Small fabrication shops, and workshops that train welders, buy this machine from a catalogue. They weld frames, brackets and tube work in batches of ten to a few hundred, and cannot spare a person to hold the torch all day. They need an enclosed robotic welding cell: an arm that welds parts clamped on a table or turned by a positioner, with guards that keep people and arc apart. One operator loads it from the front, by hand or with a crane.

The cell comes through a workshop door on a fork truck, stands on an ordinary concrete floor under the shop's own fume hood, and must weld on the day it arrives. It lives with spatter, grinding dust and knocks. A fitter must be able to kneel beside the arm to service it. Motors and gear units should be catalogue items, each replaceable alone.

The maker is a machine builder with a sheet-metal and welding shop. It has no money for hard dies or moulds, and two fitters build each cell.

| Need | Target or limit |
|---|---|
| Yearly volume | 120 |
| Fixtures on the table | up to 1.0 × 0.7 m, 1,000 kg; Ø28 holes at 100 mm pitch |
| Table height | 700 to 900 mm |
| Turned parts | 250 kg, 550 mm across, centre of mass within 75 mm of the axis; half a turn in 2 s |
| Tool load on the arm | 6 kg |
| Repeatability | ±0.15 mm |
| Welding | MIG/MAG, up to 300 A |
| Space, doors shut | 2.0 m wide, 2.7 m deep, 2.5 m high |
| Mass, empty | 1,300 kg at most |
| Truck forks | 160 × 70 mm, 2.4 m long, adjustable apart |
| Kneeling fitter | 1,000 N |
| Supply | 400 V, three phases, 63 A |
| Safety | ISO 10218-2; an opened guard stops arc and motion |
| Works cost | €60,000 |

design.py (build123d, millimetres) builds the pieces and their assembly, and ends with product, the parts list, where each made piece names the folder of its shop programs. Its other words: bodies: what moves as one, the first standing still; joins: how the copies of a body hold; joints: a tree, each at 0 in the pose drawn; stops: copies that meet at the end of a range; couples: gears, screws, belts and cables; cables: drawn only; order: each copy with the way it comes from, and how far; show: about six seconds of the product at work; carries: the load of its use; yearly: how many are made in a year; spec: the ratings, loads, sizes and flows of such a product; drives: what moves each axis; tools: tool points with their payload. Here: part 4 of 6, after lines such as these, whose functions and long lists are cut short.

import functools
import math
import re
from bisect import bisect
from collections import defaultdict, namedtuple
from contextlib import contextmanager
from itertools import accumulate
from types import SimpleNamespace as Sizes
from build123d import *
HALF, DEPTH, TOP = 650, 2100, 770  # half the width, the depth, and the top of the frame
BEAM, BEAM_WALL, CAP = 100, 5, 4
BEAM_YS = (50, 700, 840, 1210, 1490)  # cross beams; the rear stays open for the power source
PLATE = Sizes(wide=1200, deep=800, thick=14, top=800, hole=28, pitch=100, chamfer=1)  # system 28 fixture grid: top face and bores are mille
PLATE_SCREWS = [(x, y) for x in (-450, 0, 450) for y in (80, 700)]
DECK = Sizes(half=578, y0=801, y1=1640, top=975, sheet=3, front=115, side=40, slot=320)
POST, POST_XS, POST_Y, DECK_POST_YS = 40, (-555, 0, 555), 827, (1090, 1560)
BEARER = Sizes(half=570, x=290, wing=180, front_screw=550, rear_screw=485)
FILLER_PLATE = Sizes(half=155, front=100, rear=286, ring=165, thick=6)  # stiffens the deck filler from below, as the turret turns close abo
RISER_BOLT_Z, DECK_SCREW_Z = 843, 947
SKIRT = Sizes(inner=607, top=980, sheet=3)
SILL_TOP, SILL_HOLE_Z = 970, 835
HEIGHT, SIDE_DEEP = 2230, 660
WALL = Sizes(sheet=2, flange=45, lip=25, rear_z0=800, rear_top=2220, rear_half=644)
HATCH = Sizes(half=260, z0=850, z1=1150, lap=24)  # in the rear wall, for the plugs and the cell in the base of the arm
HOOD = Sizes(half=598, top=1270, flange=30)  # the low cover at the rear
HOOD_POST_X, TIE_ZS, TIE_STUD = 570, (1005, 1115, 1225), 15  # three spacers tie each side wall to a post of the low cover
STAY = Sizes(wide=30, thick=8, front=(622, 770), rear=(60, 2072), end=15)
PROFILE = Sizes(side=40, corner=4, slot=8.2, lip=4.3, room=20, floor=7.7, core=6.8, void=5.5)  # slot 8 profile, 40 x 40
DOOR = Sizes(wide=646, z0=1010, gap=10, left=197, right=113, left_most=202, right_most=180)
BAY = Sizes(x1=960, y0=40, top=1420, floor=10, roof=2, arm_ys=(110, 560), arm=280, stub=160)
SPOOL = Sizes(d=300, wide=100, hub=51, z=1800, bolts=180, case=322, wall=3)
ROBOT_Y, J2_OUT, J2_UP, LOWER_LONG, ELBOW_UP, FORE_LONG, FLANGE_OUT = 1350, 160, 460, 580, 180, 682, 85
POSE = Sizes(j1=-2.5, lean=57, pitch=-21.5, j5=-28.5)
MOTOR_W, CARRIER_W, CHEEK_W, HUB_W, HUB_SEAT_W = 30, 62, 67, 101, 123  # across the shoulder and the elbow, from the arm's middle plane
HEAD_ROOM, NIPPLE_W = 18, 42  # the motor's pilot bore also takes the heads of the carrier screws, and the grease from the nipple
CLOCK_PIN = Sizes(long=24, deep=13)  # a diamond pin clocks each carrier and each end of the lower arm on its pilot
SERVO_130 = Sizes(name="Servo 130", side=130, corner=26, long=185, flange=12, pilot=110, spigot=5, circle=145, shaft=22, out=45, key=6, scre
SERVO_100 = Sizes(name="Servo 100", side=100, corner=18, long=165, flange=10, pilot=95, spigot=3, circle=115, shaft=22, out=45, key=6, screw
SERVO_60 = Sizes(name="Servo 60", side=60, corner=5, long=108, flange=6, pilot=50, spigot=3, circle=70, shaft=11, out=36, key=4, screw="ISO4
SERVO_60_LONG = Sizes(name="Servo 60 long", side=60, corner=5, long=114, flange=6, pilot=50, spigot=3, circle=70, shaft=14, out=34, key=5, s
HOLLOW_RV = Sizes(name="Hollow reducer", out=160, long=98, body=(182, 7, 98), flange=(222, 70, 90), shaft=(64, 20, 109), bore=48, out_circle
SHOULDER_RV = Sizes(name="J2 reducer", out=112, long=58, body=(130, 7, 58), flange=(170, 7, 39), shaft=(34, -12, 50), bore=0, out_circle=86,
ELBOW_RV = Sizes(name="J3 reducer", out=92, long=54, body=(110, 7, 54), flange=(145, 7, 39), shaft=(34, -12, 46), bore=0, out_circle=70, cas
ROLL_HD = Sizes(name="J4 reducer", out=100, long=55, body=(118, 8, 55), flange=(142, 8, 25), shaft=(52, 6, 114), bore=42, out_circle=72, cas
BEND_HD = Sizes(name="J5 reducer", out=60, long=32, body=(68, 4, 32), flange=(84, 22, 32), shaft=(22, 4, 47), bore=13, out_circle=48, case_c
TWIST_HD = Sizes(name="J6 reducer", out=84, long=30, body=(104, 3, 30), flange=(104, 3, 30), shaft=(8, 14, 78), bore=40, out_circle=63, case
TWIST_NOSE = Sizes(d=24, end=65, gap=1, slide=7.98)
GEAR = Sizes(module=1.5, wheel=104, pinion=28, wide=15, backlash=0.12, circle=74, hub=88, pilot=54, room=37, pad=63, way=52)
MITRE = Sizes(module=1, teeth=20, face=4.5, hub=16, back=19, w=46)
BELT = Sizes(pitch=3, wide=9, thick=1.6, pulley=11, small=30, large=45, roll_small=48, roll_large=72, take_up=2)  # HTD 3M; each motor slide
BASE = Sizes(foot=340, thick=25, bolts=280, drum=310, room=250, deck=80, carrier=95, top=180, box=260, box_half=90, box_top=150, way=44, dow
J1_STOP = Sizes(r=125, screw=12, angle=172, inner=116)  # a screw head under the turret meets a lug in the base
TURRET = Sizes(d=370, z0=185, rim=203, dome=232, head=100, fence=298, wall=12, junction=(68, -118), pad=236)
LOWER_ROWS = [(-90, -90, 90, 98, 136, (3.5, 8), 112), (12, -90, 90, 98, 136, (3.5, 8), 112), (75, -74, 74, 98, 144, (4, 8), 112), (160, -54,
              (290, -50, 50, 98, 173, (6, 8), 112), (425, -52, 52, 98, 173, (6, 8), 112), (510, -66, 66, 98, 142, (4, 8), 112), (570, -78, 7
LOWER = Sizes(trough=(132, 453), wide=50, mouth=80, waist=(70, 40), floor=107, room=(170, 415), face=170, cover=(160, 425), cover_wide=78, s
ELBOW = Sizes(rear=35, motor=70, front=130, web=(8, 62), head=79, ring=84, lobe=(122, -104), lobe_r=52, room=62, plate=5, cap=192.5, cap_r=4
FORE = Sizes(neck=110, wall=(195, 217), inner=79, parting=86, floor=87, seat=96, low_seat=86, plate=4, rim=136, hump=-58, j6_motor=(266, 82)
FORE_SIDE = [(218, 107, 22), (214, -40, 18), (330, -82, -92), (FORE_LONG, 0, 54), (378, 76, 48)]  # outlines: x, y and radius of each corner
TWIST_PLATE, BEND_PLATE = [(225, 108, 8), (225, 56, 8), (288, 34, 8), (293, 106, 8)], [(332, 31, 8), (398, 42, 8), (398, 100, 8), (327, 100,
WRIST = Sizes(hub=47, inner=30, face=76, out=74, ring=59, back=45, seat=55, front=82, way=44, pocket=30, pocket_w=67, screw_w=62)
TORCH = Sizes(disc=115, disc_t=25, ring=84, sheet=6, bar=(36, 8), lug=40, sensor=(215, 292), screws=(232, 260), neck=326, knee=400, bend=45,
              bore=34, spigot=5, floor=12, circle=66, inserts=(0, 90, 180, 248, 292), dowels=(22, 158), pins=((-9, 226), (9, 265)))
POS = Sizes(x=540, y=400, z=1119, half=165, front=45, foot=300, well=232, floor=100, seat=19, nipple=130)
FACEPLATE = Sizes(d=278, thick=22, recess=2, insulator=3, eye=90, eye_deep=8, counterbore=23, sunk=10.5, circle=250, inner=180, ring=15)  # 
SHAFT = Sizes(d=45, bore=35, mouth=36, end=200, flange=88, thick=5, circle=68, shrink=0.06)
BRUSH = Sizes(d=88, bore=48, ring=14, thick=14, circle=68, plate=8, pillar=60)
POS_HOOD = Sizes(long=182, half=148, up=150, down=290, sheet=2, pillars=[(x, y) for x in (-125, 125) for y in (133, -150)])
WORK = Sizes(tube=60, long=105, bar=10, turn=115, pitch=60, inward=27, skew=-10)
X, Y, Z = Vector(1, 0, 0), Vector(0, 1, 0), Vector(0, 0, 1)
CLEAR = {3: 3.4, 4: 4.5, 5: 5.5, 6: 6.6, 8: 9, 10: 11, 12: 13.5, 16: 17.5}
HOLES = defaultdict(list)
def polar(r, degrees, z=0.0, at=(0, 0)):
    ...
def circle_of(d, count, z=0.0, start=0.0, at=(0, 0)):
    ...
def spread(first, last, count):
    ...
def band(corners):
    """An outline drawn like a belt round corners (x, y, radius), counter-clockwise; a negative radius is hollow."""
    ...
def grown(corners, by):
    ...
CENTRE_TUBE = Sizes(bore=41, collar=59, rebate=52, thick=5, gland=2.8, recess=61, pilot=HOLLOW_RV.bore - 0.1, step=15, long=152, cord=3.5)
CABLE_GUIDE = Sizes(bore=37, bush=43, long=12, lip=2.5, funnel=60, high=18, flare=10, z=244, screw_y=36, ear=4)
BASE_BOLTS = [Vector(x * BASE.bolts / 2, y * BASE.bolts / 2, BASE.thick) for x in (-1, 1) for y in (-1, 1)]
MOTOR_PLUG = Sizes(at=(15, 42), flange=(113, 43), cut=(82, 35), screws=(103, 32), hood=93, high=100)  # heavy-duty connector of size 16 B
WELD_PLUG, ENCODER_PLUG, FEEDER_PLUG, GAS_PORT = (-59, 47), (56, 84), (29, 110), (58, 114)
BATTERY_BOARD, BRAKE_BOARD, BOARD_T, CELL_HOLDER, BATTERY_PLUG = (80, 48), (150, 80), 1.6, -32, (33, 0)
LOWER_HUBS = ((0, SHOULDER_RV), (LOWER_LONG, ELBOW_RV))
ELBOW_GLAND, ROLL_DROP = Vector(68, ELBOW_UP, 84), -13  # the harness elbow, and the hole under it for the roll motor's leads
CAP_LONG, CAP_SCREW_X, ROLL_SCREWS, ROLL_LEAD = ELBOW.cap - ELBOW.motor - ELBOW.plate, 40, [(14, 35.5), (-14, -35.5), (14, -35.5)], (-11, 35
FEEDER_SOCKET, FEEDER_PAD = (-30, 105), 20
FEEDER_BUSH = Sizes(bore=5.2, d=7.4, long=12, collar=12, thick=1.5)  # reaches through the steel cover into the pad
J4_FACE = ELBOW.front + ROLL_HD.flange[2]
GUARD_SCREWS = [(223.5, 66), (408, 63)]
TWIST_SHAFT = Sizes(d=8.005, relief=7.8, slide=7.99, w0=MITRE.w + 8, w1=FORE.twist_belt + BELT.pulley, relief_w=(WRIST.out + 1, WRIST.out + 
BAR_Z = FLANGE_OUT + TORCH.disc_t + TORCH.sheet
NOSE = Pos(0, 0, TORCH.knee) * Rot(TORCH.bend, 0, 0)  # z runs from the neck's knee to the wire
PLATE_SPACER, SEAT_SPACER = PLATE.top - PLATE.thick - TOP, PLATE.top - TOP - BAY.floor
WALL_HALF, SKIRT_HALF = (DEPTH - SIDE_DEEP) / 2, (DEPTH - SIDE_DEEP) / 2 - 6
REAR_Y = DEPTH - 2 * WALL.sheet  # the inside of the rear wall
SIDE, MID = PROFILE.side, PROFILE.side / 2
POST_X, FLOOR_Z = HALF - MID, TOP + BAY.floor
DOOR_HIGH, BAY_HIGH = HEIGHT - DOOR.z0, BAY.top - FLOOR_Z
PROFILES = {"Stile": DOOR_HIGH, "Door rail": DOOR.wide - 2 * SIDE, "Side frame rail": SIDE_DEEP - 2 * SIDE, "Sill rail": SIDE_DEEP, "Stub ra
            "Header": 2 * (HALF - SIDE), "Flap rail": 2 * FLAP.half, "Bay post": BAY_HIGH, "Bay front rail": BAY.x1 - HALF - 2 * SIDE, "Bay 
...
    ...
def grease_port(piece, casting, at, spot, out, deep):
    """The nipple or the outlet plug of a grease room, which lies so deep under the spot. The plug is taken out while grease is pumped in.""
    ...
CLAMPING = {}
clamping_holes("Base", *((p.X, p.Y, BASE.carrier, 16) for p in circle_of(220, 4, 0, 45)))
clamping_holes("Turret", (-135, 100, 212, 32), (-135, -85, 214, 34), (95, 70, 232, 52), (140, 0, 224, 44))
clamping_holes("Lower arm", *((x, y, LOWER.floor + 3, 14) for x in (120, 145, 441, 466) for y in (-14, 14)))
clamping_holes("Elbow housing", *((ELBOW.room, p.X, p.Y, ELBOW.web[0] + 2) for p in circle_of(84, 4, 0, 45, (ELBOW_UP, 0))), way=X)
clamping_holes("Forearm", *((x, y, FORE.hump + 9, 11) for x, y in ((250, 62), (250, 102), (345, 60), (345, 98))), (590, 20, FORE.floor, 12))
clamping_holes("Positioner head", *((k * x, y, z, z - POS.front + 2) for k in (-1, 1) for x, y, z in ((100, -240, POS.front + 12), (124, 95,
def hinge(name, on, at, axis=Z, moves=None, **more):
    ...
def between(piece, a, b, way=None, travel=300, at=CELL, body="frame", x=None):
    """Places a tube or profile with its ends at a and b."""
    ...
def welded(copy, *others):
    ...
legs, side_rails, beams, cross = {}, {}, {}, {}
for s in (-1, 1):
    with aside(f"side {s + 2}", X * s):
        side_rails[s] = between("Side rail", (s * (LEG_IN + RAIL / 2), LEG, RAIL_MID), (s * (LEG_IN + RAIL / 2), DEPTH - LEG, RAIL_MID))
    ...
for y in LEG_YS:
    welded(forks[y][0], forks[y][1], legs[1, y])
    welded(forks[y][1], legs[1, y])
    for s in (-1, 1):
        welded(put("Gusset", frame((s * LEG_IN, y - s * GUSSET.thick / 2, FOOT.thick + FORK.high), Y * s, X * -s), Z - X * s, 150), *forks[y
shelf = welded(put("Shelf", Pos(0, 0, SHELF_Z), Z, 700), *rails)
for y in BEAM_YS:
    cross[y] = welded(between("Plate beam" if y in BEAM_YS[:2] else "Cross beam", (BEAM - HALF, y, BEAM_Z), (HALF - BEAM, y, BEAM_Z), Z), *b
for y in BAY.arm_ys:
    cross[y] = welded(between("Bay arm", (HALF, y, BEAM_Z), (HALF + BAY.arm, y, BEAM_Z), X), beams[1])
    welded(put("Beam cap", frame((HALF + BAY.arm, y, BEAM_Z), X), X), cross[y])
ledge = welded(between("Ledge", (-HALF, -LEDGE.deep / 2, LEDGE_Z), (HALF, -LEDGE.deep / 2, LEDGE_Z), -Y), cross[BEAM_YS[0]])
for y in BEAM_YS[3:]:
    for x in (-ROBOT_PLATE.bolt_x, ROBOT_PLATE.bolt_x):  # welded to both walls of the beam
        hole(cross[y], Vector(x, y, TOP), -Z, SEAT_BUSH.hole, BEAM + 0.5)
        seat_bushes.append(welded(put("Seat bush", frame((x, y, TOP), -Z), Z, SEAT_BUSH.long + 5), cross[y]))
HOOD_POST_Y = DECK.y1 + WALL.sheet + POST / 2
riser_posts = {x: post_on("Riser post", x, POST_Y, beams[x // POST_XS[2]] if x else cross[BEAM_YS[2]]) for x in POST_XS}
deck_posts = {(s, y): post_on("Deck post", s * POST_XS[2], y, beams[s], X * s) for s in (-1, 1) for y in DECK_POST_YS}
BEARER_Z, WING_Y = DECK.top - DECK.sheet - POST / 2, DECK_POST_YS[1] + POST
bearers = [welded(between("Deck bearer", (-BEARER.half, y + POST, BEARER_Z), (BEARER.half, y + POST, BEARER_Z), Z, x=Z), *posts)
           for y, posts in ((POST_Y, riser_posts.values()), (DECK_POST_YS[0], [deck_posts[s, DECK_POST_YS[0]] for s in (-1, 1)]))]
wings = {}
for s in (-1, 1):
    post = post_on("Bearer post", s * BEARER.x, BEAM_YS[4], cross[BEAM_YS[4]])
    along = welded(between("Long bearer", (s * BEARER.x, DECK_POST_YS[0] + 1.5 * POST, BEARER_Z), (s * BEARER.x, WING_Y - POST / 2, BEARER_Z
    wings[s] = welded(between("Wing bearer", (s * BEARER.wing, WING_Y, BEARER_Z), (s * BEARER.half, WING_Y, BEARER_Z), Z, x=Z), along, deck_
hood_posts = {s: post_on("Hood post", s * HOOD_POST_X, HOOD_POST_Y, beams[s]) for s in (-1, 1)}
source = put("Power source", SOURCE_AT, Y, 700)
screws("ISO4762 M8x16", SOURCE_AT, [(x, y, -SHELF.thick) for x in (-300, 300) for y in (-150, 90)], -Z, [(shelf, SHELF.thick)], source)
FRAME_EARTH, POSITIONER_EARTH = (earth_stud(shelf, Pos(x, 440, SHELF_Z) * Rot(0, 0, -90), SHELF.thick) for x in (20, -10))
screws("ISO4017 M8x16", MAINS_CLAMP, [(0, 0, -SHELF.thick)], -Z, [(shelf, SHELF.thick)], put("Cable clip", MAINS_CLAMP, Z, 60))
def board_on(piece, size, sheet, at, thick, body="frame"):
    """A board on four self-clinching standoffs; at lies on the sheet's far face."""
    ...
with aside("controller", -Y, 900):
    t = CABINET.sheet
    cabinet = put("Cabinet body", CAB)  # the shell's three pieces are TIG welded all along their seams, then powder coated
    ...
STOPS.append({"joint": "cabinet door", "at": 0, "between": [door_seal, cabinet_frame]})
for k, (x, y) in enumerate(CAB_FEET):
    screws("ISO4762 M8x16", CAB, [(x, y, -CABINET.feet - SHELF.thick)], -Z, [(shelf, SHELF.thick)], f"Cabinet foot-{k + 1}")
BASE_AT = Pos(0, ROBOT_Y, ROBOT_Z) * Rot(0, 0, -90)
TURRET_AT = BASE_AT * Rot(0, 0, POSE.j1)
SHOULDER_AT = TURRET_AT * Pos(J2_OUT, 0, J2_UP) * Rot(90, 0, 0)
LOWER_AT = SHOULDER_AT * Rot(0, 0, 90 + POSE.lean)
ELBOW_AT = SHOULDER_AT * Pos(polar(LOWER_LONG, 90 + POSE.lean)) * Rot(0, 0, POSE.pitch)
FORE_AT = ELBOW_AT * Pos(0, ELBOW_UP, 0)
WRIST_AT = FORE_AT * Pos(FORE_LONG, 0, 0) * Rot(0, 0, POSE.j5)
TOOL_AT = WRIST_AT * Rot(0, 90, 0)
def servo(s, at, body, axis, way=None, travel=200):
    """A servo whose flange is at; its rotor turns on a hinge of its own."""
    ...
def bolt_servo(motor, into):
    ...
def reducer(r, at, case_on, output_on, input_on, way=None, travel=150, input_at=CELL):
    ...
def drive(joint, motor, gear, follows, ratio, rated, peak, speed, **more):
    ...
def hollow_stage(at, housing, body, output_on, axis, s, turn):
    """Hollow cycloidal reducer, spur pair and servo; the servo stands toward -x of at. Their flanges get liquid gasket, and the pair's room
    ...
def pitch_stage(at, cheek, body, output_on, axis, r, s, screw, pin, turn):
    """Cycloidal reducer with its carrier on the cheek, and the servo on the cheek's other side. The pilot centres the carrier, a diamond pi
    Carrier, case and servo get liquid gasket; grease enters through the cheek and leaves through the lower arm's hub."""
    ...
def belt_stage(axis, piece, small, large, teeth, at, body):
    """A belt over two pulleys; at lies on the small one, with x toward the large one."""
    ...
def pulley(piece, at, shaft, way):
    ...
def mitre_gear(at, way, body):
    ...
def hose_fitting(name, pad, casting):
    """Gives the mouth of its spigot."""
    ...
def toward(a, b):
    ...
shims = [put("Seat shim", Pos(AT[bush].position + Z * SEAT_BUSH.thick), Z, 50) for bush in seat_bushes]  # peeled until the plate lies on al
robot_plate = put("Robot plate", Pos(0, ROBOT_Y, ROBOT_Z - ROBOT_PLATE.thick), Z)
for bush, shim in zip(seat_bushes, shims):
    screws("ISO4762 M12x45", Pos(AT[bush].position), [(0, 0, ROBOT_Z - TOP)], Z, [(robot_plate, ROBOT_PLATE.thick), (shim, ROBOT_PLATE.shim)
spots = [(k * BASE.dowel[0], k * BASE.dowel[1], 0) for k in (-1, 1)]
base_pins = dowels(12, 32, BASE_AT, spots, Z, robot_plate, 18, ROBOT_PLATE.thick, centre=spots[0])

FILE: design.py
with aside("arm", Z, 900):
    # first axis
    turret = put("Turret", TURRET_AT, body="turret")
    gear1, motor1 = hollow_stage(TURRET_AT * Pos(0, 0, BASE.carrier), turret, "turret", "frame", "J1", SERVO_130, 90)
    dog = screws(f"ISO4762 M{J1_STOP.screw}x20", TURRET_AT, [(J1_STOP.r, 0, TURRET.z0)], -Z, [], turret)[0]
    grease_port("Grease nipple", turret, TURRET_AT, (5, -72, TURRET.dome), Z, TURRET.dome - TURRET.z0 - GEAR.room)
    grease_port("Grease plug", turret, TURRET_AT, (0, TURRET.d / 2 - 2.5, TURRET.z0 + 22), Y, (TURRET.d - HOLLOW_RV.body[0]) / 2 - 2.5)
    with aside("centre tube", -Z, 170):
        tube = put("Centre tube", BASE_AT * Pos(0, 0, BASE.carrier - CENTRE_TUBE.thick))
        join(put("Cable bush", AT[tube], -Z, 20), tube, "press")
        put("O-ring", BASE_AT * Pos(0, 0, BASE.carrier - CENTRE_TUBE.gland / 2), Z, 170)
    base = located(put("Base", BASE_AT, -Z), base_pins, BASE.thick + 2)
    screws("ISO4762 M10x30", TURRET_AT, circle_of(HOLLOW_RV.out_circle, 6, BASE.carrier - 15), -Z, [(base, BASE.carrier - BASE.deck)], gear1.output)
    PLUG_AT = BASE_AT * frame((-BASE.box, 0, 0), -X, -Y)
    with aside("connector plate", heading(PLUG_AT, Z)):
        connector_plate = put("Connector plate", PLUG_AT)
        BATTERY_BOARD_AT = PLUG_AT * frame((-27, 102, 3), -Z, -X)
        board_on("Battery board", BATTERY_BOARD, connector_plate, BATTERY_BOARD_AT, 3)
        plug = put("Base plug", PLUG_AT * Pos(*MOTOR_PLUG.at, 3), heading(PLUG_AT, Z), 50)
        screws("ISO4762 M4x10", PLUG_AT, corners_of(MOTOR_PLUG.screws, MOTOR_PLUG.at, 7), Z, [(plug, 4)], connector_plate)
        plug = put("Weld plug", PLUG_AT * Pos(*WELD_PLUG, 3), heading(PLUG_AT, Z), 50)
        screws("ISO4762 M4x10", PLUG_AT, [(WELD_PLUG[0], WELD_PLUG[1] + 24 * k, 7) for k in (-1, 1)], Z, [(plug, 4)], connector_plate)
        for piece, spot in (("Encoder plug", ENCODER_PLUG), ("Feeder plug", FEEDER_PLUG)):
            put(piece, PLUG_AT * Pos(*spot), heading(PLUG_AT, Z), 20)
            put("Plug nut", PLUG_AT * Pos(*spot, -3), heading(PLUG_AT, -Z), 15)
        GAS_AT = PLUG_AT * Pos(*GAS_PORT)
        put("Gas coupling", GAS_AT, heading(PLUG_AT, Z), 20)
        put("Coupling nut", GAS_AT * Pos(0, 0, -3), heading(PLUG_AT, -Z), 15)
    screws("ISO4762 M4x12", PLUG_AT, [(x * (BASE.box_half - 10), y, 3) for x in (-1, 1) for y in (14, BASE.box_top - 14)], Z, [(connector_plate, 3)], base)
    FUNNEL_AT = TURRET_AT * Pos(0, 0, CABLE_GUIDE.z)
    screws("ISO4762 M4x12", FUNNEL_AT, [(0, k * CABLE_GUIDE.screw_y, CABLE_GUIDE.ear) for k in (-1, 1)], Z, [(put("Cable funnel", FUNNEL_AT, Z, 60, "turret"), CABLE_GUIDE.ear)], turret)
    SOCKET_AT = TURRET_AT * Pos(*TURRET.junction, TURRET.pad)
    hose_ends = [hose_fitting("Harness socket", SOCKET_AT, turret)]

    # second axis and lower arm
    gear2, motor2 = pitch_stage(SHOULDER_AT, turret, "turret", "lower arm", "J2", SHOULDER_RV, SERVO_130, "ISO4762 M10x30", 10, 180)
    grease_port("Grease nipple", turret, SHOULDER_AT, (0, TURRET.head, NIPPLE_W), Y, TURRET.head - SERVO_130.pilot / 2)
    ACROSS = heading(SHOULDER_AT, Z)
    pins = dowels(10, CLOCK_PIN.long, LOWER_AT, [(SHOULDER_RV.case_circle / 2, 0, HUB_W)], Z, gear2.case, CLOCK_PIN.deep, centre=(0, 0, HUB_W))  # at each end of the lower arm the screws' grip passes the torque
    lower = located(put("Lower arm", LOWER_AT, ACROSS, body="lower arm"), pins)
    screws("ISO4762 M8x40", LOWER_AT, circle_of(SHOULDER_RV.case_circle, 12, HUB_SEAT_W, 15), Z, [(lower, HUB_SEAT_W - HUB_W)], gear2.case, 24, washer=True)
    for (x, r), off, row in zip(LOWER_HUBS, (-40, 32), (LOWER_ROWS[0], LOWER_ROWS[-1])):
        grease_port("Grease plug", lower, LOWER_AT, (x + off, 0, row[4]), Z, row[4] - CARRIER_W - r.long - 2)
    cover = put("Lower arm cover", LOWER_AT * Pos(0, 0, LOWER.face), ACROSS, 50, "lower arm")
    screws("ISO4762 M4x8", LOWER_AT, [(x, y * LOWER.screw_y, LOWER.face + 3) for x in spread(LOWER.cover[0] + LOWER.screw_in, LOWER.cover[1] - LOWER.screw_in, 3) for y in (-1, 1)], Z, [(cover, 3)], lower)

    with aside("upper arm", -ACROSS, 500):
        # third and fourth axes
        elbow = put("Elbow housing", ELBOW_AT, body="elbow")
        gear3, motor3 = pitch_stage(ELBOW_AT, elbow, "elbow", "lower arm", "J3", ELBOW_RV, SERVO_100, "ISO4762 M8x30", 8, 180)
        located(lower, dowels(8, CLOCK_PIN.long, LOWER_AT, [(LOWER_LONG - ELBOW_RV.case_circle / 2, 0, HUB_W)], Z, gear3.case, CLOCK_PIN.deep, centre=(LOWER_LONG, 0, HUB_W)))
        grease_port("Grease nipple", elbow, ELBOW_AT, (-ELBOW.head, 0, NIPPLE_W), -X, ELBOW.head - SERVO_100.pilot / 2)
        ALONG = heading(FORE_AT, X)
        ROLL_AT = FORE_AT * frame((J4_FACE, 0, 0), -X, Z)
        gear4 = reducer(ROLL_HD, ROLL_AT, "elbow", "forearm", "J4 input", ALONG)
        screws("ISO4762 M5x30", ROLL_AT, circle_of(ROLL_HD.case_circle, 8, ROLL_HD.flange[1], 10), -Z, [(gear4.case, ROLL_HD.flange[2] - ROLL_HD.flange[1])], elbow)
        MOUNT_AT = ELBOW_AT * frame((ELBOW.motor, *ELBOW.lobe), X, -Z)
        CAP_AT, ROLL_MOTOR_AT = MOUNT_AT * Pos(0, 0, ELBOW.plate), ELBOW_AT * frame((ELBOW.motor + ELBOW.plate, *ELBOW.lobe), -X, Y)
        with aside("roll motor", ALONG, 200):
            plate = put("Roll motor plate", MOUNT_AT, body="elbow")
            join(put("Lead bush", CAP_AT, ALONG, 10, "elbow"), plate, "press")
            motor4 = servo(SERVO_60_LONG, ROLL_MOTOR_AT, "elbow", "J4", ALONG)
            bolt_servo(motor4, plate)
        for spot in ROLL_SCREWS:
            tapped(elbow, point(MOUNT_AT, spot), -ALONG, 4, ELBOW.motor - ELBOW.room + 0.5)
        screws("ISO4762 M4x12", CAP_AT, ROLL_SCREWS, Z, [(plate, ELBOW.plate)], elbow)
        screws("ISO4762 M4x12", CAP_AT, [(x * CAP_SCREW_X, 0, 8) for x in (-1, 1)], Z, [(put("Motor cap", CAP_AT, ALONG, 200, "elbow"), 8)], plate, CAP_LONG - 8)
        GLAND_AT = ELBOW_AT * Pos(ELBOW_GLAND)
        hose_ends.append(hose_fitting("Harness elbow", GLAND_AT, elbow))
        hole(elbow, point(GLAND_AT, (ROLL_DROP, 0, 0)), -ACROSS, 12, 22)
        hole(elbow, point(MOUNT_AT, ROLL_LEAD), -ALONG, 16, 11)
        belt_x = J4_FACE - ROLL_HD.shaft[2] + BELT.pulley
        large = pulley("Pulley 72", ROLL_AT * Pos(0, 0, ROLL_HD.shaft[2] - BELT.pulley), gear4.input, -ALONG)
        small = pulley("Pulley 48", ROLL_MOTOR_AT * Pos(0, 0, ELBOW.motor + ELBOW.plate - belt_x), motor4.rotor, -ALONG)
        belt_stage("J4", "Roll belt", small, large, (BELT.roll_small, BELT.roll_large), ELBOW_AT * frame((belt_x, *ELBOW.lobe), -X, Vector(0, ELBOW_UP - ELBOW.lobe[0], -ELBOW.lobe[1])), "elbow")
        hinge("J4 input", "elbow", ROLL_AT)

        # forearm
        with aside("forearm", ALONG, 400):
            forearm = put("Forearm", FORE_AT, body="forearm")
            put("Guide tube", FORE_AT * frame((J4_FACE, 0, 0), X), -ALONG, 100, "forearm")
        screws("ISO10642 M6x75", FORE_AT, [(FORE.wall[1], p.Y, p.X) for p in circle_of(ROLL_HD.out_circle, 12) if p.Y < 20], X, [(forearm, FORE.wall[1] - J4_FACE)], gear4.output, travel=600)
        hole(forearm, point(FORE_AT, (FORE.lead_way[0], 30, FORE.lead_way[1])), heading(FORE_AT, Y), 20, 22)
        hole(forearm, point(FORE_AT, (*FORE.gland, FORE.hump)), ACROSS, 10.5, 17, tap=12, thread=13, pitch=1.5)
        put("Cable gland", FORE_AT * frame((*FORE.gland, FORE.hump), -Z), -ACROSS, 15, "forearm")

        def wrist_motor(axis, piece, outline, spot, w, turn):
            with aside(axis + " motor", ACROSS, 250):
                plate = put(piece, FORE_AT * Pos(0, 0, w), body="forearm")
                motor = servo(SERVO_60, FORE_AT * Pos(*spot, w) * Rot(0, 0, turn), "forearm", axis, -ACROSS)
                bolt_servo(motor, plate)
            screws("ISO4762 M4x12", FORE_AT, [(x, y, w + FORE.plate) for x, y, _ in outline[:3]], Z, [(plate, FORE.plate)], forearm)
            return motor

        motor5 = wrist_motor("J5", "Bend motor plate", BEND_PLATE, FORE.j5_motor, FORE.low_seat, 180)
        motor6 = wrist_motor("J6", "Twist motor plate", TWIST_PLATE, FORE.j6_motor, FORE.seat, 0)

        # fifth and sixth axes
        BEND_AT = FORE_AT * Pos(FORE_LONG, 0, WRIST.out)
        gear5 = reducer(BEND_HD, BEND_AT, "forearm", "wrist", "J5 input", ACROSS)
        screws("ISO4762 M3x16", BEND_AT, circle_of(BEND_HD.case_circle, 6, BEND_HD.flange[2]), Z, [(gear5.case, BEND_HD.flange[2] - BEND_HD.flange[1])], forearm)
        hinge("J5 input", "forearm", BEND_AT)

        def bearing_688(at, seat, inner_on, way, travel=20):
            """Pressed home by a sleeve that bears on both its rings, so that no force passes the balls."""
            rings = [copy_of("Bearing 688 outer", at, BODY_OF[seat]), copy_of("Bearing 688 inner", at, inner_on)]
            step(rings, way, travel)
            join(rings[0], seat, "press")
            return rings[1]

        bearing_688(WRIST_AT * Pos(0, 0, WRIST.out + BEND_HD.shaft[2] - 5), gear5.input, "J6 shaft", ACROSS)
        with aside("wrist", -ACROSS, 200):  # the shaft comes and goes with the wrist; its gear's end is backed through the open pocket while the bearing is pressed on
            wrist = put("Wrist", WRIST_AT, body="wrist")
            with aside("twist shaft", -ACROSS, 150):
                twist_shaft = put("Twist shaft", WRIST_AT * Pos(0, 0, TWIST_SHAFT.w0), body="J6 shaft")
                mitre_in = mitre_gear(WRIST_AT * Pos(0, 0, MITRE.w), -ACROSS, "J6 shaft")
                put("Spacer ring", WRIST_AT * Pos(0, 0, MITRE.w + MITRE.back), ACROSS, 80, "J6 shaft")
            join(bearing_688(WRIST_AT * Pos(0, 0, WRIST.out - 5), wrist, "J6 shaft", ACROSS, 80), twist_shaft, "press")
            put("Spacer sleeve", WRIST_AT * Pos(0, 0, WRIST.out), ACROSS, 80, "J6 shaft")  # between the two inner rings
        screws("ISO4762 M4x20", WRIST_AT, circle_of(BEND_HD.out_circle, 6, WRIST.screw_w)[1:], -Z, [(wrist, WRIST.out - WRIST.screw_w)], gear5.output, WRIST.screw_w - WRIST.inner)
        put("Shim ring", WRIST_AT * Pos(0, 0, FORE.twist_belt - 1), ACROSS, 20, "J6 shaft")
        hinge("J6 shaft", "wrist", WRIST_AT)
        TOOL_WAY = heading(TOOL_AT, Z)
        TWIST_AT = WRIST_AT * frame((FLANGE_OUT, 0, 0), -X, Z)
        half_tooth = Rot(0, 0, 180 / MITRE.teeth)
        with aside("twist reducer", TOOL_WAY, 150):
            gear6 = reducer(TWIST_HD, TWIST_AT, "wrist", "flange", "J6 input", input_at=Pos(MITRE.w, 0, 0) * half_tooth.inverse())
            NOSE_END = TWIST_AT * Pos(MITRE.w, 0, TWIST_NOSE.end)
            join(bearing_688(NOSE_END * Pos(0, 0, -5), gear6.case, "J6 input", -TOOL_WAY), gear6.input, "glue")  # medium anaerobic retaining compound keeps the ring from creeping
            put("Shim ring", NOSE_END, -TOOL_WAY, 20, "J6 input")  # sets the gear's mounting distance
            mitre_out = mitre_gear(WRIST_AT * frame((0, 0, MITRE.w), X, Z) * half_tooth, -TOOL_WAY, "J6 input")
        hinge("J6 input", "wrist", WRIST_AT * Pos(0, 0, MITRE.w), X)
        COUPLES.append({"follows": "J6 shaft", "drive": "J6 input", "ratio": -1, "between": [mitre_in, mitre_out]})
        screws("ISO10642 M4x20", TWIST_AT, circle_of(TWIST_HD.case_circle, 5, FLANGE_OUT - WRIST.back + 1)[1:], Z, [(wrist, WRIST.seat - WRIST.back + 1)], gear6.case)
        cover = put("Wrist cover", WRIST_AT * frame((0, 0, WRIST.inner), -Z), -ACROSS, 20, "wrist")
        screws("ISO7380 M3x8", WRIST_AT, circle_of(70, 3, WRIST.inner - 3, 60), -Z, [(cover, 3)], wrist)
        for axis, motor, spot, w, shaft, piece, turn in (("J5", motor5, FORE.j5_motor, FORE.bend_belt, gear5.input, "Pulley 45 hollow", 0), ("J6", motor6, FORE.j6_motor, FORE.twist_belt, twist_shaft, "Pulley 45", POSE.j5)):
            large = pulley(piece, FORE_AT * Pos(FORE_LONG, 0, w) * Rot(0, 0, turn), shaft, ACROSS)
            small = pulley("Pulley 30", motor.at * Pos(0, 0, w - point(FORE_AT.inverse(), motor.at.position).Z), motor.rotor, ACROSS)
            belt_stage(axis, "Bend belt" if axis == "J5" else "Twist belt", small, large, (BELT.small, BELT.large), FORE_AT * Pos(*spot, w) * Rot(0, 0, toward(spot, (FORE_LONG, 0))), "forearm")
        side_cover = put("Side cover", FORE_AT * Pos(0, 0, FORE.rim), ACROSS, 50, "forearm")
        rim = band(grown(FORE_SIDE, -5.5)).outer_wire()
        screws("ISO4762 M3x10", FORE_AT, [rim.position_at(k / 10) + Z * (FORE.rim + FORE.sheet) for k in range(10) if k != 2], Z, [(side_cover, FORE.sheet)], forearm)
        GUARD_AT = FORE_AT * Pos(0, 0, FORE.rim + FORE.sheet)
        screws("ISO4762 M3x8", GUARD_AT, [(x, y, 5) for x, y in GUARD_SCREWS], Z, [(put("Pulley cover", GUARD_AT, ACROSS, 60, "forearm"), 5)], side_cover, 31)

        # wire feeder, on the elbow's rear cover; a plastic pad and a bush under each screw keep it off the cover
        BACK_AT = FORE_AT * frame((ELBOW.rear, 0, 0), -X, Z)
        with aside("feeder", -ALONG, 300):
            back = put("Elbow cover", BACK_AT, body="elbow")
            pad = put("Feeder insulator", BACK_AT * Pos(0, 0, ELBOW.cover), -ALONG, 50, "elbow")
            FEEDER_AT = BACK_AT * Pos(0, 0, ELBOW.cover + FEEDER_PAD)
            feeder = put("Wire feeder", FEEDER_AT, -ALONG, 100, "elbow")
            for x, y in ((-52, -25), (-45, 10), (30, 36), (30, -36)):
                hole(back, point(BACK_AT, (x, y, 0)), -ALONG, FEEDER_BUSH.d + 0.2, ELBOW.cover + 0.5)
                hole(pad, point(BACK_AT, (x, y, ELBOW.cover)), -ALONG, FEEDER_BUSH.d + 0.2, FEEDER_PAD + 0.5)
                bush = put("Feeder bush", BACK_AT * frame((x, y, 0), -Z), ALONG, 20, "elbow")
                screws("ISO7380 M5x35", BACK_AT, [(x, y, -FEEDER_BUSH.thick)], -Z, [(bush, FEEDER_BUSH.thick + ELBOW.cover + FEEDER_PAD)], feeder)
        BACK_SCREWS = [(68, 50), (68, -58), (22, -75), (-88, 22), (-144, -76)]
        screws("ISO4762 M5x12", BACK_AT, [(x, y, ELBOW.cover) for x, y in BACK_SCREWS], Z, [(back, ELBOW.cover)], elbow, travel=200)

        # torch: a spigot or dowels locate each of its joints; no steel part reaches through the insulator
        FRONT_Z = BAR_Z - TORCH.sheet
        pins = dowels(6, 16, TOOL_AT, [polar(TWIST_HD.out_circle / 2, 270, FLANGE_OUT)], Z, gear6.output, 8)
        with aside("torch insulator", TOOL_WAY, 50):
            insulator = located(put("Torch insulator", TOOL_AT * Pos(0, 0, FLANGE_OUT), body="flange"), pins)
            inserts = [copy_of("Thread insert", TOOL_AT * Pos(polar(TORCH.circle / 2, a, FRONT_Z)), "flange") for a in TORCH.inserts]
            step(inserts, TOOL_WAY, 12)
            for copy in inserts:
                tapped(insulator, AT[copy].position, -TOOL_WAY, 8, 10)
            pins = dowels(5, 14, TOOL_AT, [polar(TORCH.circle / 2, a, FRONT_Z) for a in TORCH.dowels], Z, insulator, 14 - TORCH.sheet)
        screws("ISO4762 M6x25", TOOL_AT, circle_of(TWIST_HD.out_circle, 4, FLANGE_OUT + TORCH.floor, 45), Z, [(insulator, TORCH.floor)], gear6.output, TORCH.disc_t - TORCH.floor, washer=True)
        with aside("torch bracket", TOOL_WAY, 50):
            torch_ring = located(put("Torch ring", TOOL_AT * Pos(0, 0, FRONT_Z), body="flange"), pins, TORCH.sheet)
            bar = welded(put("Torch bar", TOOL_AT * frame((0, -TORCH.lug, BAR_Z), -Y, X), TOOL_WAY, 20, "flange"), torch_ring)
            pins = dowels(4, 14, TOOL_AT, [(x, -TORCH.lug, z) for x, z in TORCH.pins], Y, bar, TORCH.bar[1], TORCH.bar[1])
        for copy, a in zip(inserts, TORCH.inserts):
            screws("ISO4762 M5x16", TOOL_AT, [polar(TORCH.circle / 2, a, BAR_Z)], Z, [(torch_ring, TORCH.sheet)], copy)
        torch = [copy_of(name, TOOL_AT, "flange") for name in ("Shock sensor", "Torch body", "Cable coupling", "Torch neck")]
        located(torch[0], pins)
        step(torch + [copy_of(name, TOOL_AT * NOSE, "flange") for name in ("Nozzle insulator", "Tip holder", "Contact tip", "Gas nozzle")], path=[listed(pins.out * (pins.proud + 1)), listed(TOOL_WAY * 300)])
        screws("ISO4762 M6x20", TOOL_AT, [(0, -TORCH.lug - TORCH.bar[1], z) for z in TORCH.screws], -Y, [(bar, TORCH.bar[1])], torch[0])
    screws("ISO4762 M8x40", LOWER_AT, circle_of(ELBOW_RV.case_circle, 8, HUB_SEAT_W, 22.5, (LOWER_LONG, 0)), Z, [(lower, HUB_SEAT_W - HUB_W)], gear3.case, 24, washer=True)
for p in BASE_BOLTS:
    screws("ISO4762 M16x45", BASE_AT, [p], Z, [(base, BASE.thick)], robot_plate, then=heading(BASE_AT, Y * p.Y / 2))

# The encoders are zeroed with the lower arm upright, the forearm square to it and unrolled, the wrist bent square and the flange unturned; the first axis is zeroed on its stop.
for at, rim, cheek, case, r, a, on_lower in ((SHOULDER_AT, TURRET.head, turret, gear2.case, SHOULDER_RV, 135, LOWER_AT), (ELBOW_AT, ELBOW.head, elbow, gear3.case, ELBOW_RV, 225, LOWER_AT * Pos(LOWER_LONG, 0, 0))):
    zero_hole(cheek, at, polar(rim, a, CARRIER_W - 4), polar(1, a))
    zero_hole(case, on_lower, polar(r.flange[0] / 2, a - 90, CARRIER_W + 14), polar(1, a - 90))
zero_hole(gear4.case, FORE_AT, (ELBOW.front + 8, ROLL_HD.flange[0] / 2, 0), Y)
zero_hole(forearm, FORE_AT, (J4_FACE + 10, FORE.neck / 2, 0), Y)
zero_hole(forearm, FORE_AT, polar(FORE_SIDE[3][2], 45, FORE.parting + 4, (FORE_LONG, 0)), polar(1, 45))
zero_hole(wrist, WRIST_AT, polar(WRIST.hub, 135, WRIST.face - 8), polar(1, 135))
zero_hole(wrist, WRIST_AT, (WRIST.front - 7, WRIST.ring, 0), Y)
zero_hole(insulator, TOOL_AT, (0, TORCH.disc / 2, FLANGE_OUT + 9), Y)

# The ranges are those of the arm; in the cell the controller's two-channel safe zone keeps it off the walls and the table, and J1 two degrees short of its stop.
# J4 and J6 have the ranges that the torch cable through the wrist allows.
FOLD = POSE.pitch - POSE.lean
hinge("J1", "frame", BASE_AT * Pos(0, 0, BASE.top), moves="turret", range=[-J1_STOP.angle - POSE.j1, J1_STOP.angle - POSE.j1])
STOPS += [{"joint": "J1", "at": k * J1_STOP.angle - POSE.j1, "between": [dog, base]} for k in (-1, 1)]
hinge("J2", "turret", SHOULDER_AT * Pos(0, 0, CHEEK_W), moves="lower arm", range=[-155 - POSE.lean, 90 - POSE.lean])
hinge("J3", "lower arm", ELBOW_AT * Pos(0, 0, CHEEK_W), moves="elbow", range=[-85 - FOLD, 155 - FOLD])
hinge("J4", "elbow", ROLL_AT, -Z, moves="forearm", range=[-155, 155])
hinge("J5", "forearm", BEND_AT, moves="wrist", range=[-135 - POSE.j5, 135 - POSE.j5])
hinge("J6", "wrist", TOOL_AT * Pos(0, 0, FLANGE_OUT), moves="flange", range=[-205, 205])
drive("J1", motor1, gear1, "J1 input", -HOLLOW_RV.ratio, 460, 1200, 240)
drive("J2", motor2, gear2, "J2 rotor", 1 - SHOULDER_RV.ratio, 490, 1400, 240)
drive("J3", motor3, gear3, "J3 rotor", ELBOW_RV.ratio - 1, 235, 600, 230)
drive("J4", motor4, gear4, "J4 input", ROLL_HD.ratio, 33, 95, 430)
drive("J5", motor5, gear5, "J5 input", -BEND_HD.ratio, 21, 44, 430)  # the reducer sets these torques
drive("J6", motor6, gear6, "J6 input", TWIST_HD.ratio, 20, 50, 630, **{"with": "J5"})  # its motor also turns 1.5 times with the fifth axis, which its couple leaves out

# ---------------------------------------------------------------- deck and fixture plate
t = DECK.sheet
riser = put("Riser", frame((0, POST_Y - POST / 2, 0), -Y), -Y)
deck = copy_of("Deck", frame((0, 0, DECK.top), -Z, -X))
step([deck], path=[[0, 0, 3], [0, -900, 0]])
for x, post in riser_posts.items():
    screws("ISO4017 M8x25", CELL, [(x, POST_Y - POST / 2 - t, RISER_BOLT_Z)], -Y, [(riser, t)], post, washer=True)
    screws("ISO7380 M6x20", CELL, [(x, DECK.y0, DECK_SCREW_Z)], -Y, [(deck, t), (riser, t)], post)
for (s, y), post in deck_posts.items():
    screws("ISO7380 M6x20", CELL, [(s * DECK.half, y, DECK_SCREW_Z + 3)], X * s, [(deck, t)], post)
for s, wing in wings.items():
    screws("ISO7380 M6x20", CELL, [(s * BEARER.front_screw, POST_Y + POST, DECK.top)], Z, [(deck, t)], bearers[0])
    screws("ISO7380 M6x20", CELL, [(s * BEARER.rear_screw, WING_Y, DECK.top)], Z, [(deck, t)], wing)
with aside("deck filler", Y, 300):
    filler = put("Deck filler", Pos(0, ROBOT_Y, DECK.top))
    welded(put("Filler plate", Pos(0, ROBOT_Y, DECK.top - FILLER_PLATE.thick), -Z, 30), filler)
screws("ISO7380 M4x8", CELL, [(s * (DECK.slot / 2 + 12), y, DECK.top + 2) for s in (-1, 1) for y in (ROBOT_Y + 140, DECK.y1 - 25)], Z, [(filler, 2)], deck)
STOP_COVER_AT = Pos(229, ROBOT_Y - 75, DECK.top)
screws("ISO4762 M4x20", STOP_COVER_AT, [(15, y, 14) for y in (-114, 114)], Z, [(put("Stop cover", STOP_COVER_AT, Z, 60), 14)], deck, 8)
spacers = [copy_of("Plate spacer", Pos(x, y, TOP)) for x, y in PLATE_SCREWS]
step(spacers, Z, 50)
fixture = put("Fixture plate", Pos(0, 0, PLATE.top - PLATE.thick), -Y, 900)
for (x, y), spacer in zip(PLATE_SCREWS, spacers):
    screws("ISO10642 M10x50", CELL, [(x, y, PLATE.top)], Z, [(fixture, PLATE.thick), (spacer, PLATE_SPACER)], cross[BEAM_YS[y > 400]])
RETURN_AT = frame((12 - PLATE.wide / 2, PLATE.deep - 22, PLATE.top), Z, Y)  # on the milled face, which is left bare there
screws("ISO4017 M10x20", RETURN_AT, [(0, 0, 3)], Z, [(put("Return lug", RETURN_AT, Z, 30), 3)], fixture, washer=True)

# ---------------------------------------------------------------- blue walls
WALL_Y = SIDE_DEEP + WALL_HALF
skirts, walls, ties = {}, {}, {}
for s in (-1, 1):
    skirts[s] = put("Skirt", frame((s * SKIRT.inner, WALL_Y, 0), X * s, Y * s), X * s)
    screws("ISO4762 M8x20", CELL, [(s * (POST_X + 2), WALL_Y + y, TOP + SKIRT.sheet) for y in (-600, 0, 600)], Z, [(skirts[s], SKIRT.sheet)], beams[s])
sill = put("Sill", frame((SIDE - HALF, 0, 0), -X, -Y), -X)
screws("ISO4762 M8x20", CELL, [(-POST_X - 2, y, TOP + SKIRT.sheet) for y in (110, SIDE_DEEP - 110)], Z, [(sill, SKIRT.sheet)], beams[-1])
hole(sill, Vector(-POST_X, 0, SILL_HOLE_Z), Y, CLEAR[8], SKIRT.sheet + 0.5)
for sheet, x, y, z in ((sill, SIDE - HALF, 345, 825), (sill, SIDE - HALF, 497, 861), *((skirts[s], s * SKIRT.inner, WALL_Y + y, 850) for s in (-1, 1) for y in (-635, 635))):
    out = X * math.copysign(1, x)
    screws("ISO4017 M8x16", CELL, [(x, y, z)], -out, [(sheet, SKIRT.sheet)], put("Cable clip", frame(Vector(x, y, z) + out * SKIRT.sheet, out, Y * out.X), out, 60))
t = WALL.sheet
low_cover = copy_of("Low cover", frame((0, 0, HOOD.top), -Z, -X))
step([low_cover], path=[[0, 0, 35], [1400, 0, 0]])

for s, post in hood_posts.items():
    screws("ISO7380 M6x16", CELL, [(s * HOOD_POST_X, DECK.y1, z) for z in (DECK.top + 40, HOOD.top - 50)], -Y, [(low_cover, t)], post)
    ties[s] = screws(f"Stud M6x{TIE_STUD}", CELL, [(s * (HOOD_POST_X + POST / 2), HOOD_POST_Y + 4, z) for z in TIE_ZS], X * s, [], post, piece="Wall spacer")
with aside("rear wall", Y):
    rear_wall = put("Rear wall", frame((0, REAR_Y + t, 0), -Y, X))
    SPOOL_AT = frame((0, REAR_Y + t, SPOOL.z), Y, -X)
    holder = copy_of("Spool holder", SPOOL_AT)
    step([holder, copy_of("Wire spool", SPOOL_AT * Pos(0, 0, 25))], Y, 100)
    screws("ISO4017 M8x12", SPOOL_AT, [(x * SPOOL.bolts / 2, y, -t) for x in (-1, 1) for y in (-70, 70)], -Z, [(rear_wall, t)], holder)
    screws("Knob M6x15", SPOOL_AT, [(0, 0, SPOOL.wide + 48)], Z, [(put("Spool lid", SPOOL_AT, Y, 150), 8)], holder, piece="Star knob")
screws("ISO7380 M5x8", CELL, [(x, REAR_Y + t, HOOD.top - 18) for x in (-500, 0, 500)], Y, [(rear_wall, t)], low_cover)
HATCH_AT = frame((0, REAR_Y + t, 0), Y, -X)
screws("ISO7380 M5x8", HATCH_AT, [(x, z, t) for x in (-200, 0, 200) for z in (HATCH.z0 - HATCH.lap / 2, HATCH.z1 + HATCH.lap / 2)], Z, [(put("Hatch", HATCH_AT, Y, 50), t)], rear_wall)
for s in (-1, 1):
    walls[s] = put("Side wall", frame((s * HALF, WALL_Y, 0), X * -s, Y * -s), X * s)
    screws("ISO7380 M6x10", CELL, [(s * (POST_X - 2), WALL_Y + y, SKIRT.top + t) for y in (-620, -210, 210, 620)], Z, [(walls[s], t)], skirts[s], travel=400, then=X * -s * 150)
    for tie, z in zip(ties[s], TIE_ZS):
        screws("ISO7380 M6x12", CELL, [(s * HALF, HOOD_POST_Y + 4, z)], X * s, [(walls[s], t)], tie)
    screws("ISO7380 M5x8", CELL, [(s * POST_X, DEPTH, z) for z in (1100, 1600, 2100)], Y, [(walls[s], t)], rear_wall)
    a, b = (Vector(s * x, y, WALL.rear_top + STAY.thick / 2) for x, y in (STAY.front, STAY.rear))
    stay = between("Stay", a, b, X * -s, 40, x=Z.cross(b - a))
    screws("ISO7380 M5x10", CELL, [(a.X, a.Y, HEIGHT)], Z, [(walls[s], t)], stay)
    screws("ISO7380 M5x12", CELL, [b + Z * STAY.thick / 2], Z, [(stay, STAY.thick)], rear_wall)
EYE_AT = Pos(0, STAY.rear[1], WALL.rear_top)
screws("ISO7380 M5x10", EYE_AT, [(x, 0, 4) for x in (-28, 28)], Z, [(put("Conduit eye", EYE_AT, Z, 60), 4)], rear_wall)


# ---------------------------------------------------------------- frames of slotted profile
def butt(rail, *posts):
    """Standard connectors: a button head screw in each end of the rail, whose head slides into the post's slot and is tightened through a hole."""
    along, half = heading(AT[rail], Z), PROFILES[piece_of(rail)] / 2
    for post in posts:
        out = along * math.copysign(1, along.dot(AT[post].position - AT[rail].position))
        end = AT[rail].position + out * half
        tapped(rail, end, -out, 8, 20 - PROFILE.lip)
        near, way = (end + out * SIDE, -out) if out.dot(heading(AT[post], X + Y)) > 0 else (end, out)
        hole(post, near, way, 7, SIDE - PROFILE.floor, flat=True)
        SCREWS["ISO7380 M8x20"] = ("ISO7380", 8, 20)
        KITS[rail].append((half, copy_of("ISO7380 M8x20", frame(end + out * PROFILE.lip, out), BODY_OF[rail]), out, 25))


def pane(name, rail, at, body="frame"):
    """A panel with its gasket, between two rails; at lies in its middle, with y up and z outward."""
    wide, high = PANELS[name]
    inner = at * Pos(0, 0, -PROFILE.slot / 2)
    put(name + " panel", inner, body=body)
    put(name + " gasket", inner, heading(at, Z), 20, body)
    return [between(rail, (-wide / 2, k * (high / 2 + MID), 0), (wide / 2, k * (high / 2 + MID), 0), Y * k, 50, at, body, Y) for k in (-1, 1)]


def framed(name, rail, posts, at, body="frame"):
    """A pane with a post at each side; the posts' tops are level with the upper rail's."""
    wide, high = PANELS[name]
    rails, top = pane(name, rail, at, body), high / 2 + SIDE
    posts = [between(post, (k * (wide / 2 + MID), top - PROFILES[post], 0), (k * (wide / 2 + MID), top, 0), Y, 1500, at, body, X) for post, k in zip(posts, (-1, 1))]
    for copy in rails:
        butt(copy, *posts)
    return rails, posts


DOOR_Z = DOOR.z0 + DOOR_HIGH / 2
sill_rail = between("Sill rail", (-POST_X, 0, SILL_TOP + MID), (-POST_X, SIDE_DEEP, SILL_TOP + MID), Z, 50)
with aside("left side", -X):
    _, left_posts = framed("Left side", "Side frame rail", ("Stile", "Stile"), frame((-POST_X, SIDE_DEEP / 2, DOOR_Z), -X, -Y))
for post in left_posts:
    screws("ISO4762 M8x55", CELL, [(-POST_X, AT[post].position.Y, SILL_TOP - SKIRT.sheet)], -Z, [(sill, SKIRT.sheet), (sill_rail, SIDE)], post)
BAY_X, BAY_Z = (HALF + BAY.x1) / 2, FLOOR_Z + BAY_HIGH / 2
with aside("bay", X, 500):
    floor = put("Bay floor", Pos(0, 0, TOP))
    put("Edging", Pos(0, 0, TOP), Z, 20)
    stub = between("Stub rail", (POST_X, 0, FLOOR_Z + MID), (POST_X, BAY.stub, FLOOR_Z + MID), Z, 50)
    with aside("right side", Z, 100):
        _, right_posts = framed("Right side", "Side frame rail", ("Front post", "Rear post"), frame((POST_X, SIDE_DEEP / 2, (HEIGHT - SIDE + BAY.top) / 2), X, Y))
    screws("ISO10642 M8x65", CELL, [(POST_X, MID, TOP)], -Z, [(floor, BAY.floor), (stub, SIDE)], right_posts[0])
    screws("ISO10642 M6x20", CELL, [(POST_X, BAY.stub - MID, TOP)], -Z, [(floor, BAY.floor)], stub)
    ends = []
    for y, out in ((BAY.y0 + MID, -1), (SIDE_DEEP - MID, 1)):
        with aside(f"bay end {out + 2}", X, 100):
            ends.append(framed("Bay front", "Bay front rail", ("Bay post", "Bay post"), frame((BAY_X, y, BAY_Z), Y * out, X * -out)))
    bay_posts = [*ends[0][1], *ends[1][1]]
    for post in (*bay_posts, right_posts[1]):
        screws("ISO10642 M8x25", CELL, [(*tuple(AT[post].position)[:2], TOP)], -Z, [(floor, BAY.floor)], post)
    with aside("bay side", Z, 700):
        for copy in pane("Bay side", "Bay side rail", frame((BAY.x1 - MID, (BAY.y0 + SIDE_DEEP) / 2, BAY_Z), X, Y)):
            butt(copy, bay_posts[1], bay_posts[2])
screws("ISO4762 M8x30", CELL, [(POST_X, y, FLOOR_Z) for y in (260, 520)], Z, [(floor, BAY.floor)], beams[1], travel=60, then=-X * 300)
for y in BAY.arm_ys:
    screws("ISO4762 M8x30", CELL, [(BAY.x1 - 100, y + 15, FLOOR_Z)], Z, [(floor, BAY.floor)], cross[y])
for s, post in ((-1, left_posts[0]), (1, right_posts[1])):
    screws("ISO7380 M6x12", CELL, [(s * POST_X, SIDE_DEEP + WALL.sheet, z) for z in (1100, 1600, 2100)], Y, [(walls[s], WALL.sheet)], post, travel=30, then=X * -s * 150)

# ---------------------------------------------------------------- positioner
POS_AT = frame((POS.x, POS.y, POS.z), X, Y)
SEAT_BOLTS = [(x, POS.y + y) for x in (POS.x + 15, 770) for y in (-195, 195)]
seat_spacers = [copy_of("Seat spacer", Pos(x, y, FLOOR_Z)) for x, y in SEAT_BOLTS[2:]]
step(seat_spacers, Z, 50)
with aside("positioner", -X, 500):
    head = put("Positioner head", POS_AT)
    gear7, motor7 = hollow_stage(POS_AT * Pos(0, 0, FACEPLATE.thick - FACEPLATE.recess) * Rot(0, 0, 90), head, "frame", "faceplate", "E1", SERVO_100, 180)
    with aside("spatter guard", -X, 100):
        shield = put("Front shield", POS_AT * Pos(0, 0, POS.front - 3))
        spatter_ring = put("Spatter ring", POS_AT * Pos(0, 0, POS.front - 3 - FACEPLATE.ring), -X, 50)
        screws("ISO7380 M4x10", POS_AT, circle_of(FACEPLATE.d - FACEPLATE.ring, 4, POS.front, 45), Z, [(shield, 3)], spatter_ring)
    for p in circle_of(FACEPLATE.d - FACEPLATE.ring, 4, POS.front, 45):
        hole(head, point(POS_AT, p), X, 10, 4, flat=True)
    screws("ISO7380 M5x12", POS_AT, [(x, y, POS.front - 3) for x in (-130, 130) for y in (-135, 130)], -Z, [(shield, 3)], head)
    spots = circle_of(HOLLOW_RV.out_circle, 2, CUP.z0 + FACEPLATE.insulator)
    pins = dowels(CUP.dowel, CUP.dowel_long, POS_AT, spots, -Z, gear7.output, CUP.dowel_long / 2, pieces=("Ceramic dowel", "Ceramic diamond pin"), centre=spots[0])
    with aside("faceplate", -X, 250):
        faceplate = put("Faceplate", POS_AT, body="faceplate")
        cup = put("Insulating cup", POS_AT * Pos(0, 0, CUP.z0), X, 50, "faceplate")
    for p in (*circle_of(FACEPLATE.circle, 6, 0, WORK.turn - WORK.pitch / 2 - 15), *circle_of(FACEPLATE.inner + 10, 6, 0, WORK.turn - 15)):
        tapped(faceplate, point(POS_AT, p), X, 12, FACEPLATE.thick)
    CLAMPING["Faceplate"] = HOLES["Faceplate"][:6]
    for spot in pins.spots:  # the two pins alone pass the peak torque
        hole(cup, spot - X * FACEPLATE.insulator, X, CUP.dowel + 0.5, FACEPLATE.insulator + 0.5)
        hole(faceplate, spot - X * FACEPLATE.insulator, -X, CUP.dowel + 0.02, pins.proud - FACEPLATE.insulator + 1, ream=True)
    for p in FACEPLATE_BOLTS:
        hole(faceplate, point(POS_AT, p), X, 13.5, CUP.z0 - p.Z + 0.5)
        hole(cup, point(POS_AT, (p.X, p.Y, CUP.z0)), X, 13.5, FACEPLATE.insulator + 0.5)
        bush = put("Insulating bush", POS_AT * frame(p, -Z), -X, 25, "faceplate")
        screws("ISO7380 M10x25", POS_AT, [p - Z * 2], -Z, [(bush, FACEPLATE.thick - FACEPLATE.recess - p.Z + 2)], gear7.output)
        join(put("Screw cap", POS_AT * frame(p - Z * 2, -Z), -X, 15, "faceplate"), faceplate, "press")
    shaft = put("Hollow shaft", POS_AT * Pos(0, 0, FACEPLATE.eye_deep), -X, 250, "faceplate")
    for p in circle_of(SHAFT.circle, 6, FACEPLATE.eye_deep):
        tapped(faceplate, point(POS_AT, p), X, 5, CUP.z0 - FACEPLATE.eye_deep)
    screws("ISO10642 M5x12", POS_AT, circle_of(SHAFT.circle, 6, FACEPLATE.eye_deep - SHAFT.thick), -Z, [(shaft, SHAFT.thick)], faceplate)
    join(put("Centre cap", POS_AT * Pos(0, 0, FACEPLATE.eye_deep - SHAFT.thick), -X, 30, "faceplate"), shaft, "press")
    join(put("Collector ring", POS_AT * Pos(0, 0, RING_Z), X, 60, "faceplate"), shaft, "press")  # drawn on by a bolt through the shaft
    zero_hole(faceplate, POS_AT, (0, FACEPLATE.d / 2, FACEPLATE.thick / 2), Y)
    zero_hole(spatter_ring, POS_AT, (0, FACEPLATE.d / 2, POS.front - 3 - FACEPLATE.ring / 2), Y)
    grease_port("Grease nipple", head, POS_AT, (0, POS.half - 8, POS.nipple), Y, POS.half - 8 - HOLLOW_RV.body[0] / 2)
    grease_port("Grease plug", head, POS_AT, (-64, -52, POS_REAR), Z, GEAR.pad - GEAR.room)

    def pillars(piece, spots):
        copies = [copy_of(piece, POS_AT * Pos(x, y, POS_REAR)) for x, y, *_ in spots]
        for copy in copies:
            tapped(head, AT[copy].position, -X, 6, 10)
        step(copies, X, 15)
        return copies

    posts = pillars("Brush pillar", BRUSH_POSTS)
    with aside("brush", X, 100):
        brush_plate = put("Brush plate", POS_AT * Pos(0, 0, BRUSH_TOP))
        for p in circle_of(BRUSH.circle, 4, 0, 45):  # each screw guides a spring, and keeps its half of the brush from turning
            hole(brush_plate, point(POS_AT, p + Z * BRUSH_TOP), X, CLEAR[5], BRUSH.plate + 0.5)
            put("Brush screw", POS_AT * Pos(p + Z * (BRUSH_TOP + BRUSH.plate)), X, 40)
            put("Nut", POS_AT * frame(p + Z * BRUSH_TOP, -Z), -X, 30)
            put("Brush spring", POS_AT * Pos(p + Z * SPRING_Z), -X, 30)
        step([copy_of("Brush half", POS_AT * Pos(0, 0, RING_Z + BRUSH.ring) * Rot(0, 0, turn)) for turn in (0, 180)], -X, 20)
    for post, p in zip(posts, BRUSH_POSTS):
        screws("ISO4762 M6x20", POS_AT, [p + Z * (BRUSH_TOP + BRUSH.plate)], Z, [(brush_plate, BRUSH.plate)], post, washer=True)
    posts = pillars("Hood pillar", POS_HOOD.pillars)
    pos_hood = put("Positioner hood", POS_AT * frame((0, 0, POS_REAR + POS_HOOD.long), -Z, -X), X)
    for post, (x, y) in zip(posts, POS_HOOD.pillars):
        screws("ISO7380 M6x12", POS_AT, [(x, y, POS_REAR + POS_HOOD.long)], Z, [(pos_hood, POS_HOOD.sheet)], post)
    HOOD_PORT = POS_AT * frame((-POS_HOOD.half, -90, 210), X)
    hole(pos_hood, HOOD_PORT.position, heading(HOOD_PORT, Z), 30, POS_HOOD.sheet + 0.5)
    put("Small grommet", HOOD_PORT, -Y, 10)
    TERMINAL_AT = POS_AT * frame((2 - POS.half, -28, 104), -X, Y)
    terminal_box = copy_of("Terminal box", TERMINAL_AT)
    step([terminal_box, copy_of("Round plug", POS_AT * frame((2 - POS.half - 17, -75, 120), -Y))], -Y, 60)
    screws("ISO4762 M5x40", TERMINAL_AT, [(x, y, 30) for x in (-38, 38) for y in (-35, 35)], Z, [(terminal_box, 30)], head, 4)
    tapped(head, point(POS_AT, (2 - POS.half, 61, 78)), Y, 10, 14)  # for the lifting eye
    EARTH_AT = POS_AT * frame((2 - POS.half, -255, 78), -X, Z - Y)
    screws("ISO4017 M8x16", EARTH_AT, [(0, 0, 3)], Z, [(put("Cable lug", EARTH_AT, -Y, 30), 3)], head)
    pins = dowels(8, 24, POS_AT, [(x, -POS.foot, POS_FACE) for x in (-80, 80)], -Y, head, 12)
    seat = located(put("Positioner seat", Pos(0, 0, PLATE.top), -Z, 50), pins, POS.seat)
    screws("ISO10642 M10x35", POS_AT, [(x, -POS.foot - POS.seat, z) for x in (-120, 120) for z in (POS.front + 25, POS_REAR - 25)], -Y, [(seat, POS.seat)], head)
spots = [(x + 25, y, PLATE.top) for x, y in SEAT_BOLTS[:2]]
located(seat, dowels(8, 28, CELL, spots, Z, fixture, 12, PLATE.thick, centre=spots[0]), POS.seat)
screws("ISO4017 M10x30", CELL, [(x, y, PLATE.top + POS.seat) for x, y in SEAT_BOLTS[:2]], Z, [(seat, POS.seat)], fixture)
for (x, y), spacer in zip(SEAT_BOLTS[2:], seat_spacers):
    screws("ISO4762 M10x50", CELL, [(x, y, PLATE.top + POS.seat)], Z, [(seat, POS.seat), (spacer, SEAT_SPACER)], floor)
hole(cross[BAY.arm_ys[1]], Vector(*SEAT_BOLTS[3], TOP), -Z, CLEAR[10], BEAM_WALL + 0.5)  # clears the screw's tip
hinge("E1", "frame", POS_AT, moves="faceplate")
drive("E1", motor7, gear7, "E1 input", HOLLOW_RV.ratio, 205, 600, 150)
WORK_BOLTS = [polar(FACEPLATE.circle / 2, WORK.turn + k * WORK.pitch - WORK.pitch / 2 - 15) for k in (0, 1)]
WORK_MID = (WORK_BOLTS[0] + WORK_BOLTS[1]) / 2
WORK_AT = POS_AT * Pos(WORK_MID - Z * WORK.bar) * Rot(0, 0, toward(tuple(WORK_BOLTS[0]), tuple(WORK_BOLTS[1])))
screws("ISO4762 M12x30", POS_AT, [p - Z * WORK.bar for p in WORK_BOLTS], -Z, [(put("Workpiece", WORK_AT, -X, 100, "faceplate"), WORK.bar)], faceplate, washer=True)
roof = put("Bay roof", Pos(0, 0, BAY.top), Z, 50)
for post in bay_posts:
    screws("ISO7380 M8x12", CELL, [(*tuple(AT[post].position)[:2], BAY.top + BAY.roof)], Z, [(roof, BAY.roof)], post)

# ---------------------------------------------------------------- header, doors, flap and operator box
front_posts, brackets, catches, strikes, hinge_stiles = {-1: left_posts[1], 1: right_posts[0]}, {}, {}, {}, {}
HEADER_Z = HEIGHT - SIDE
for s, post in front_posts.items():
    brackets[s] = put("Header bracket", frame((s * (HALF - SIDE), MID, HEADER_Z), Z, X * -s), X * -s, 30)
    screws("ISO7380 M6x14", CELL, [(s * (HALF - SIDE - 4), MID, HEADER_Z - 28)], X * -s, [(brackets[s], 4)], post)
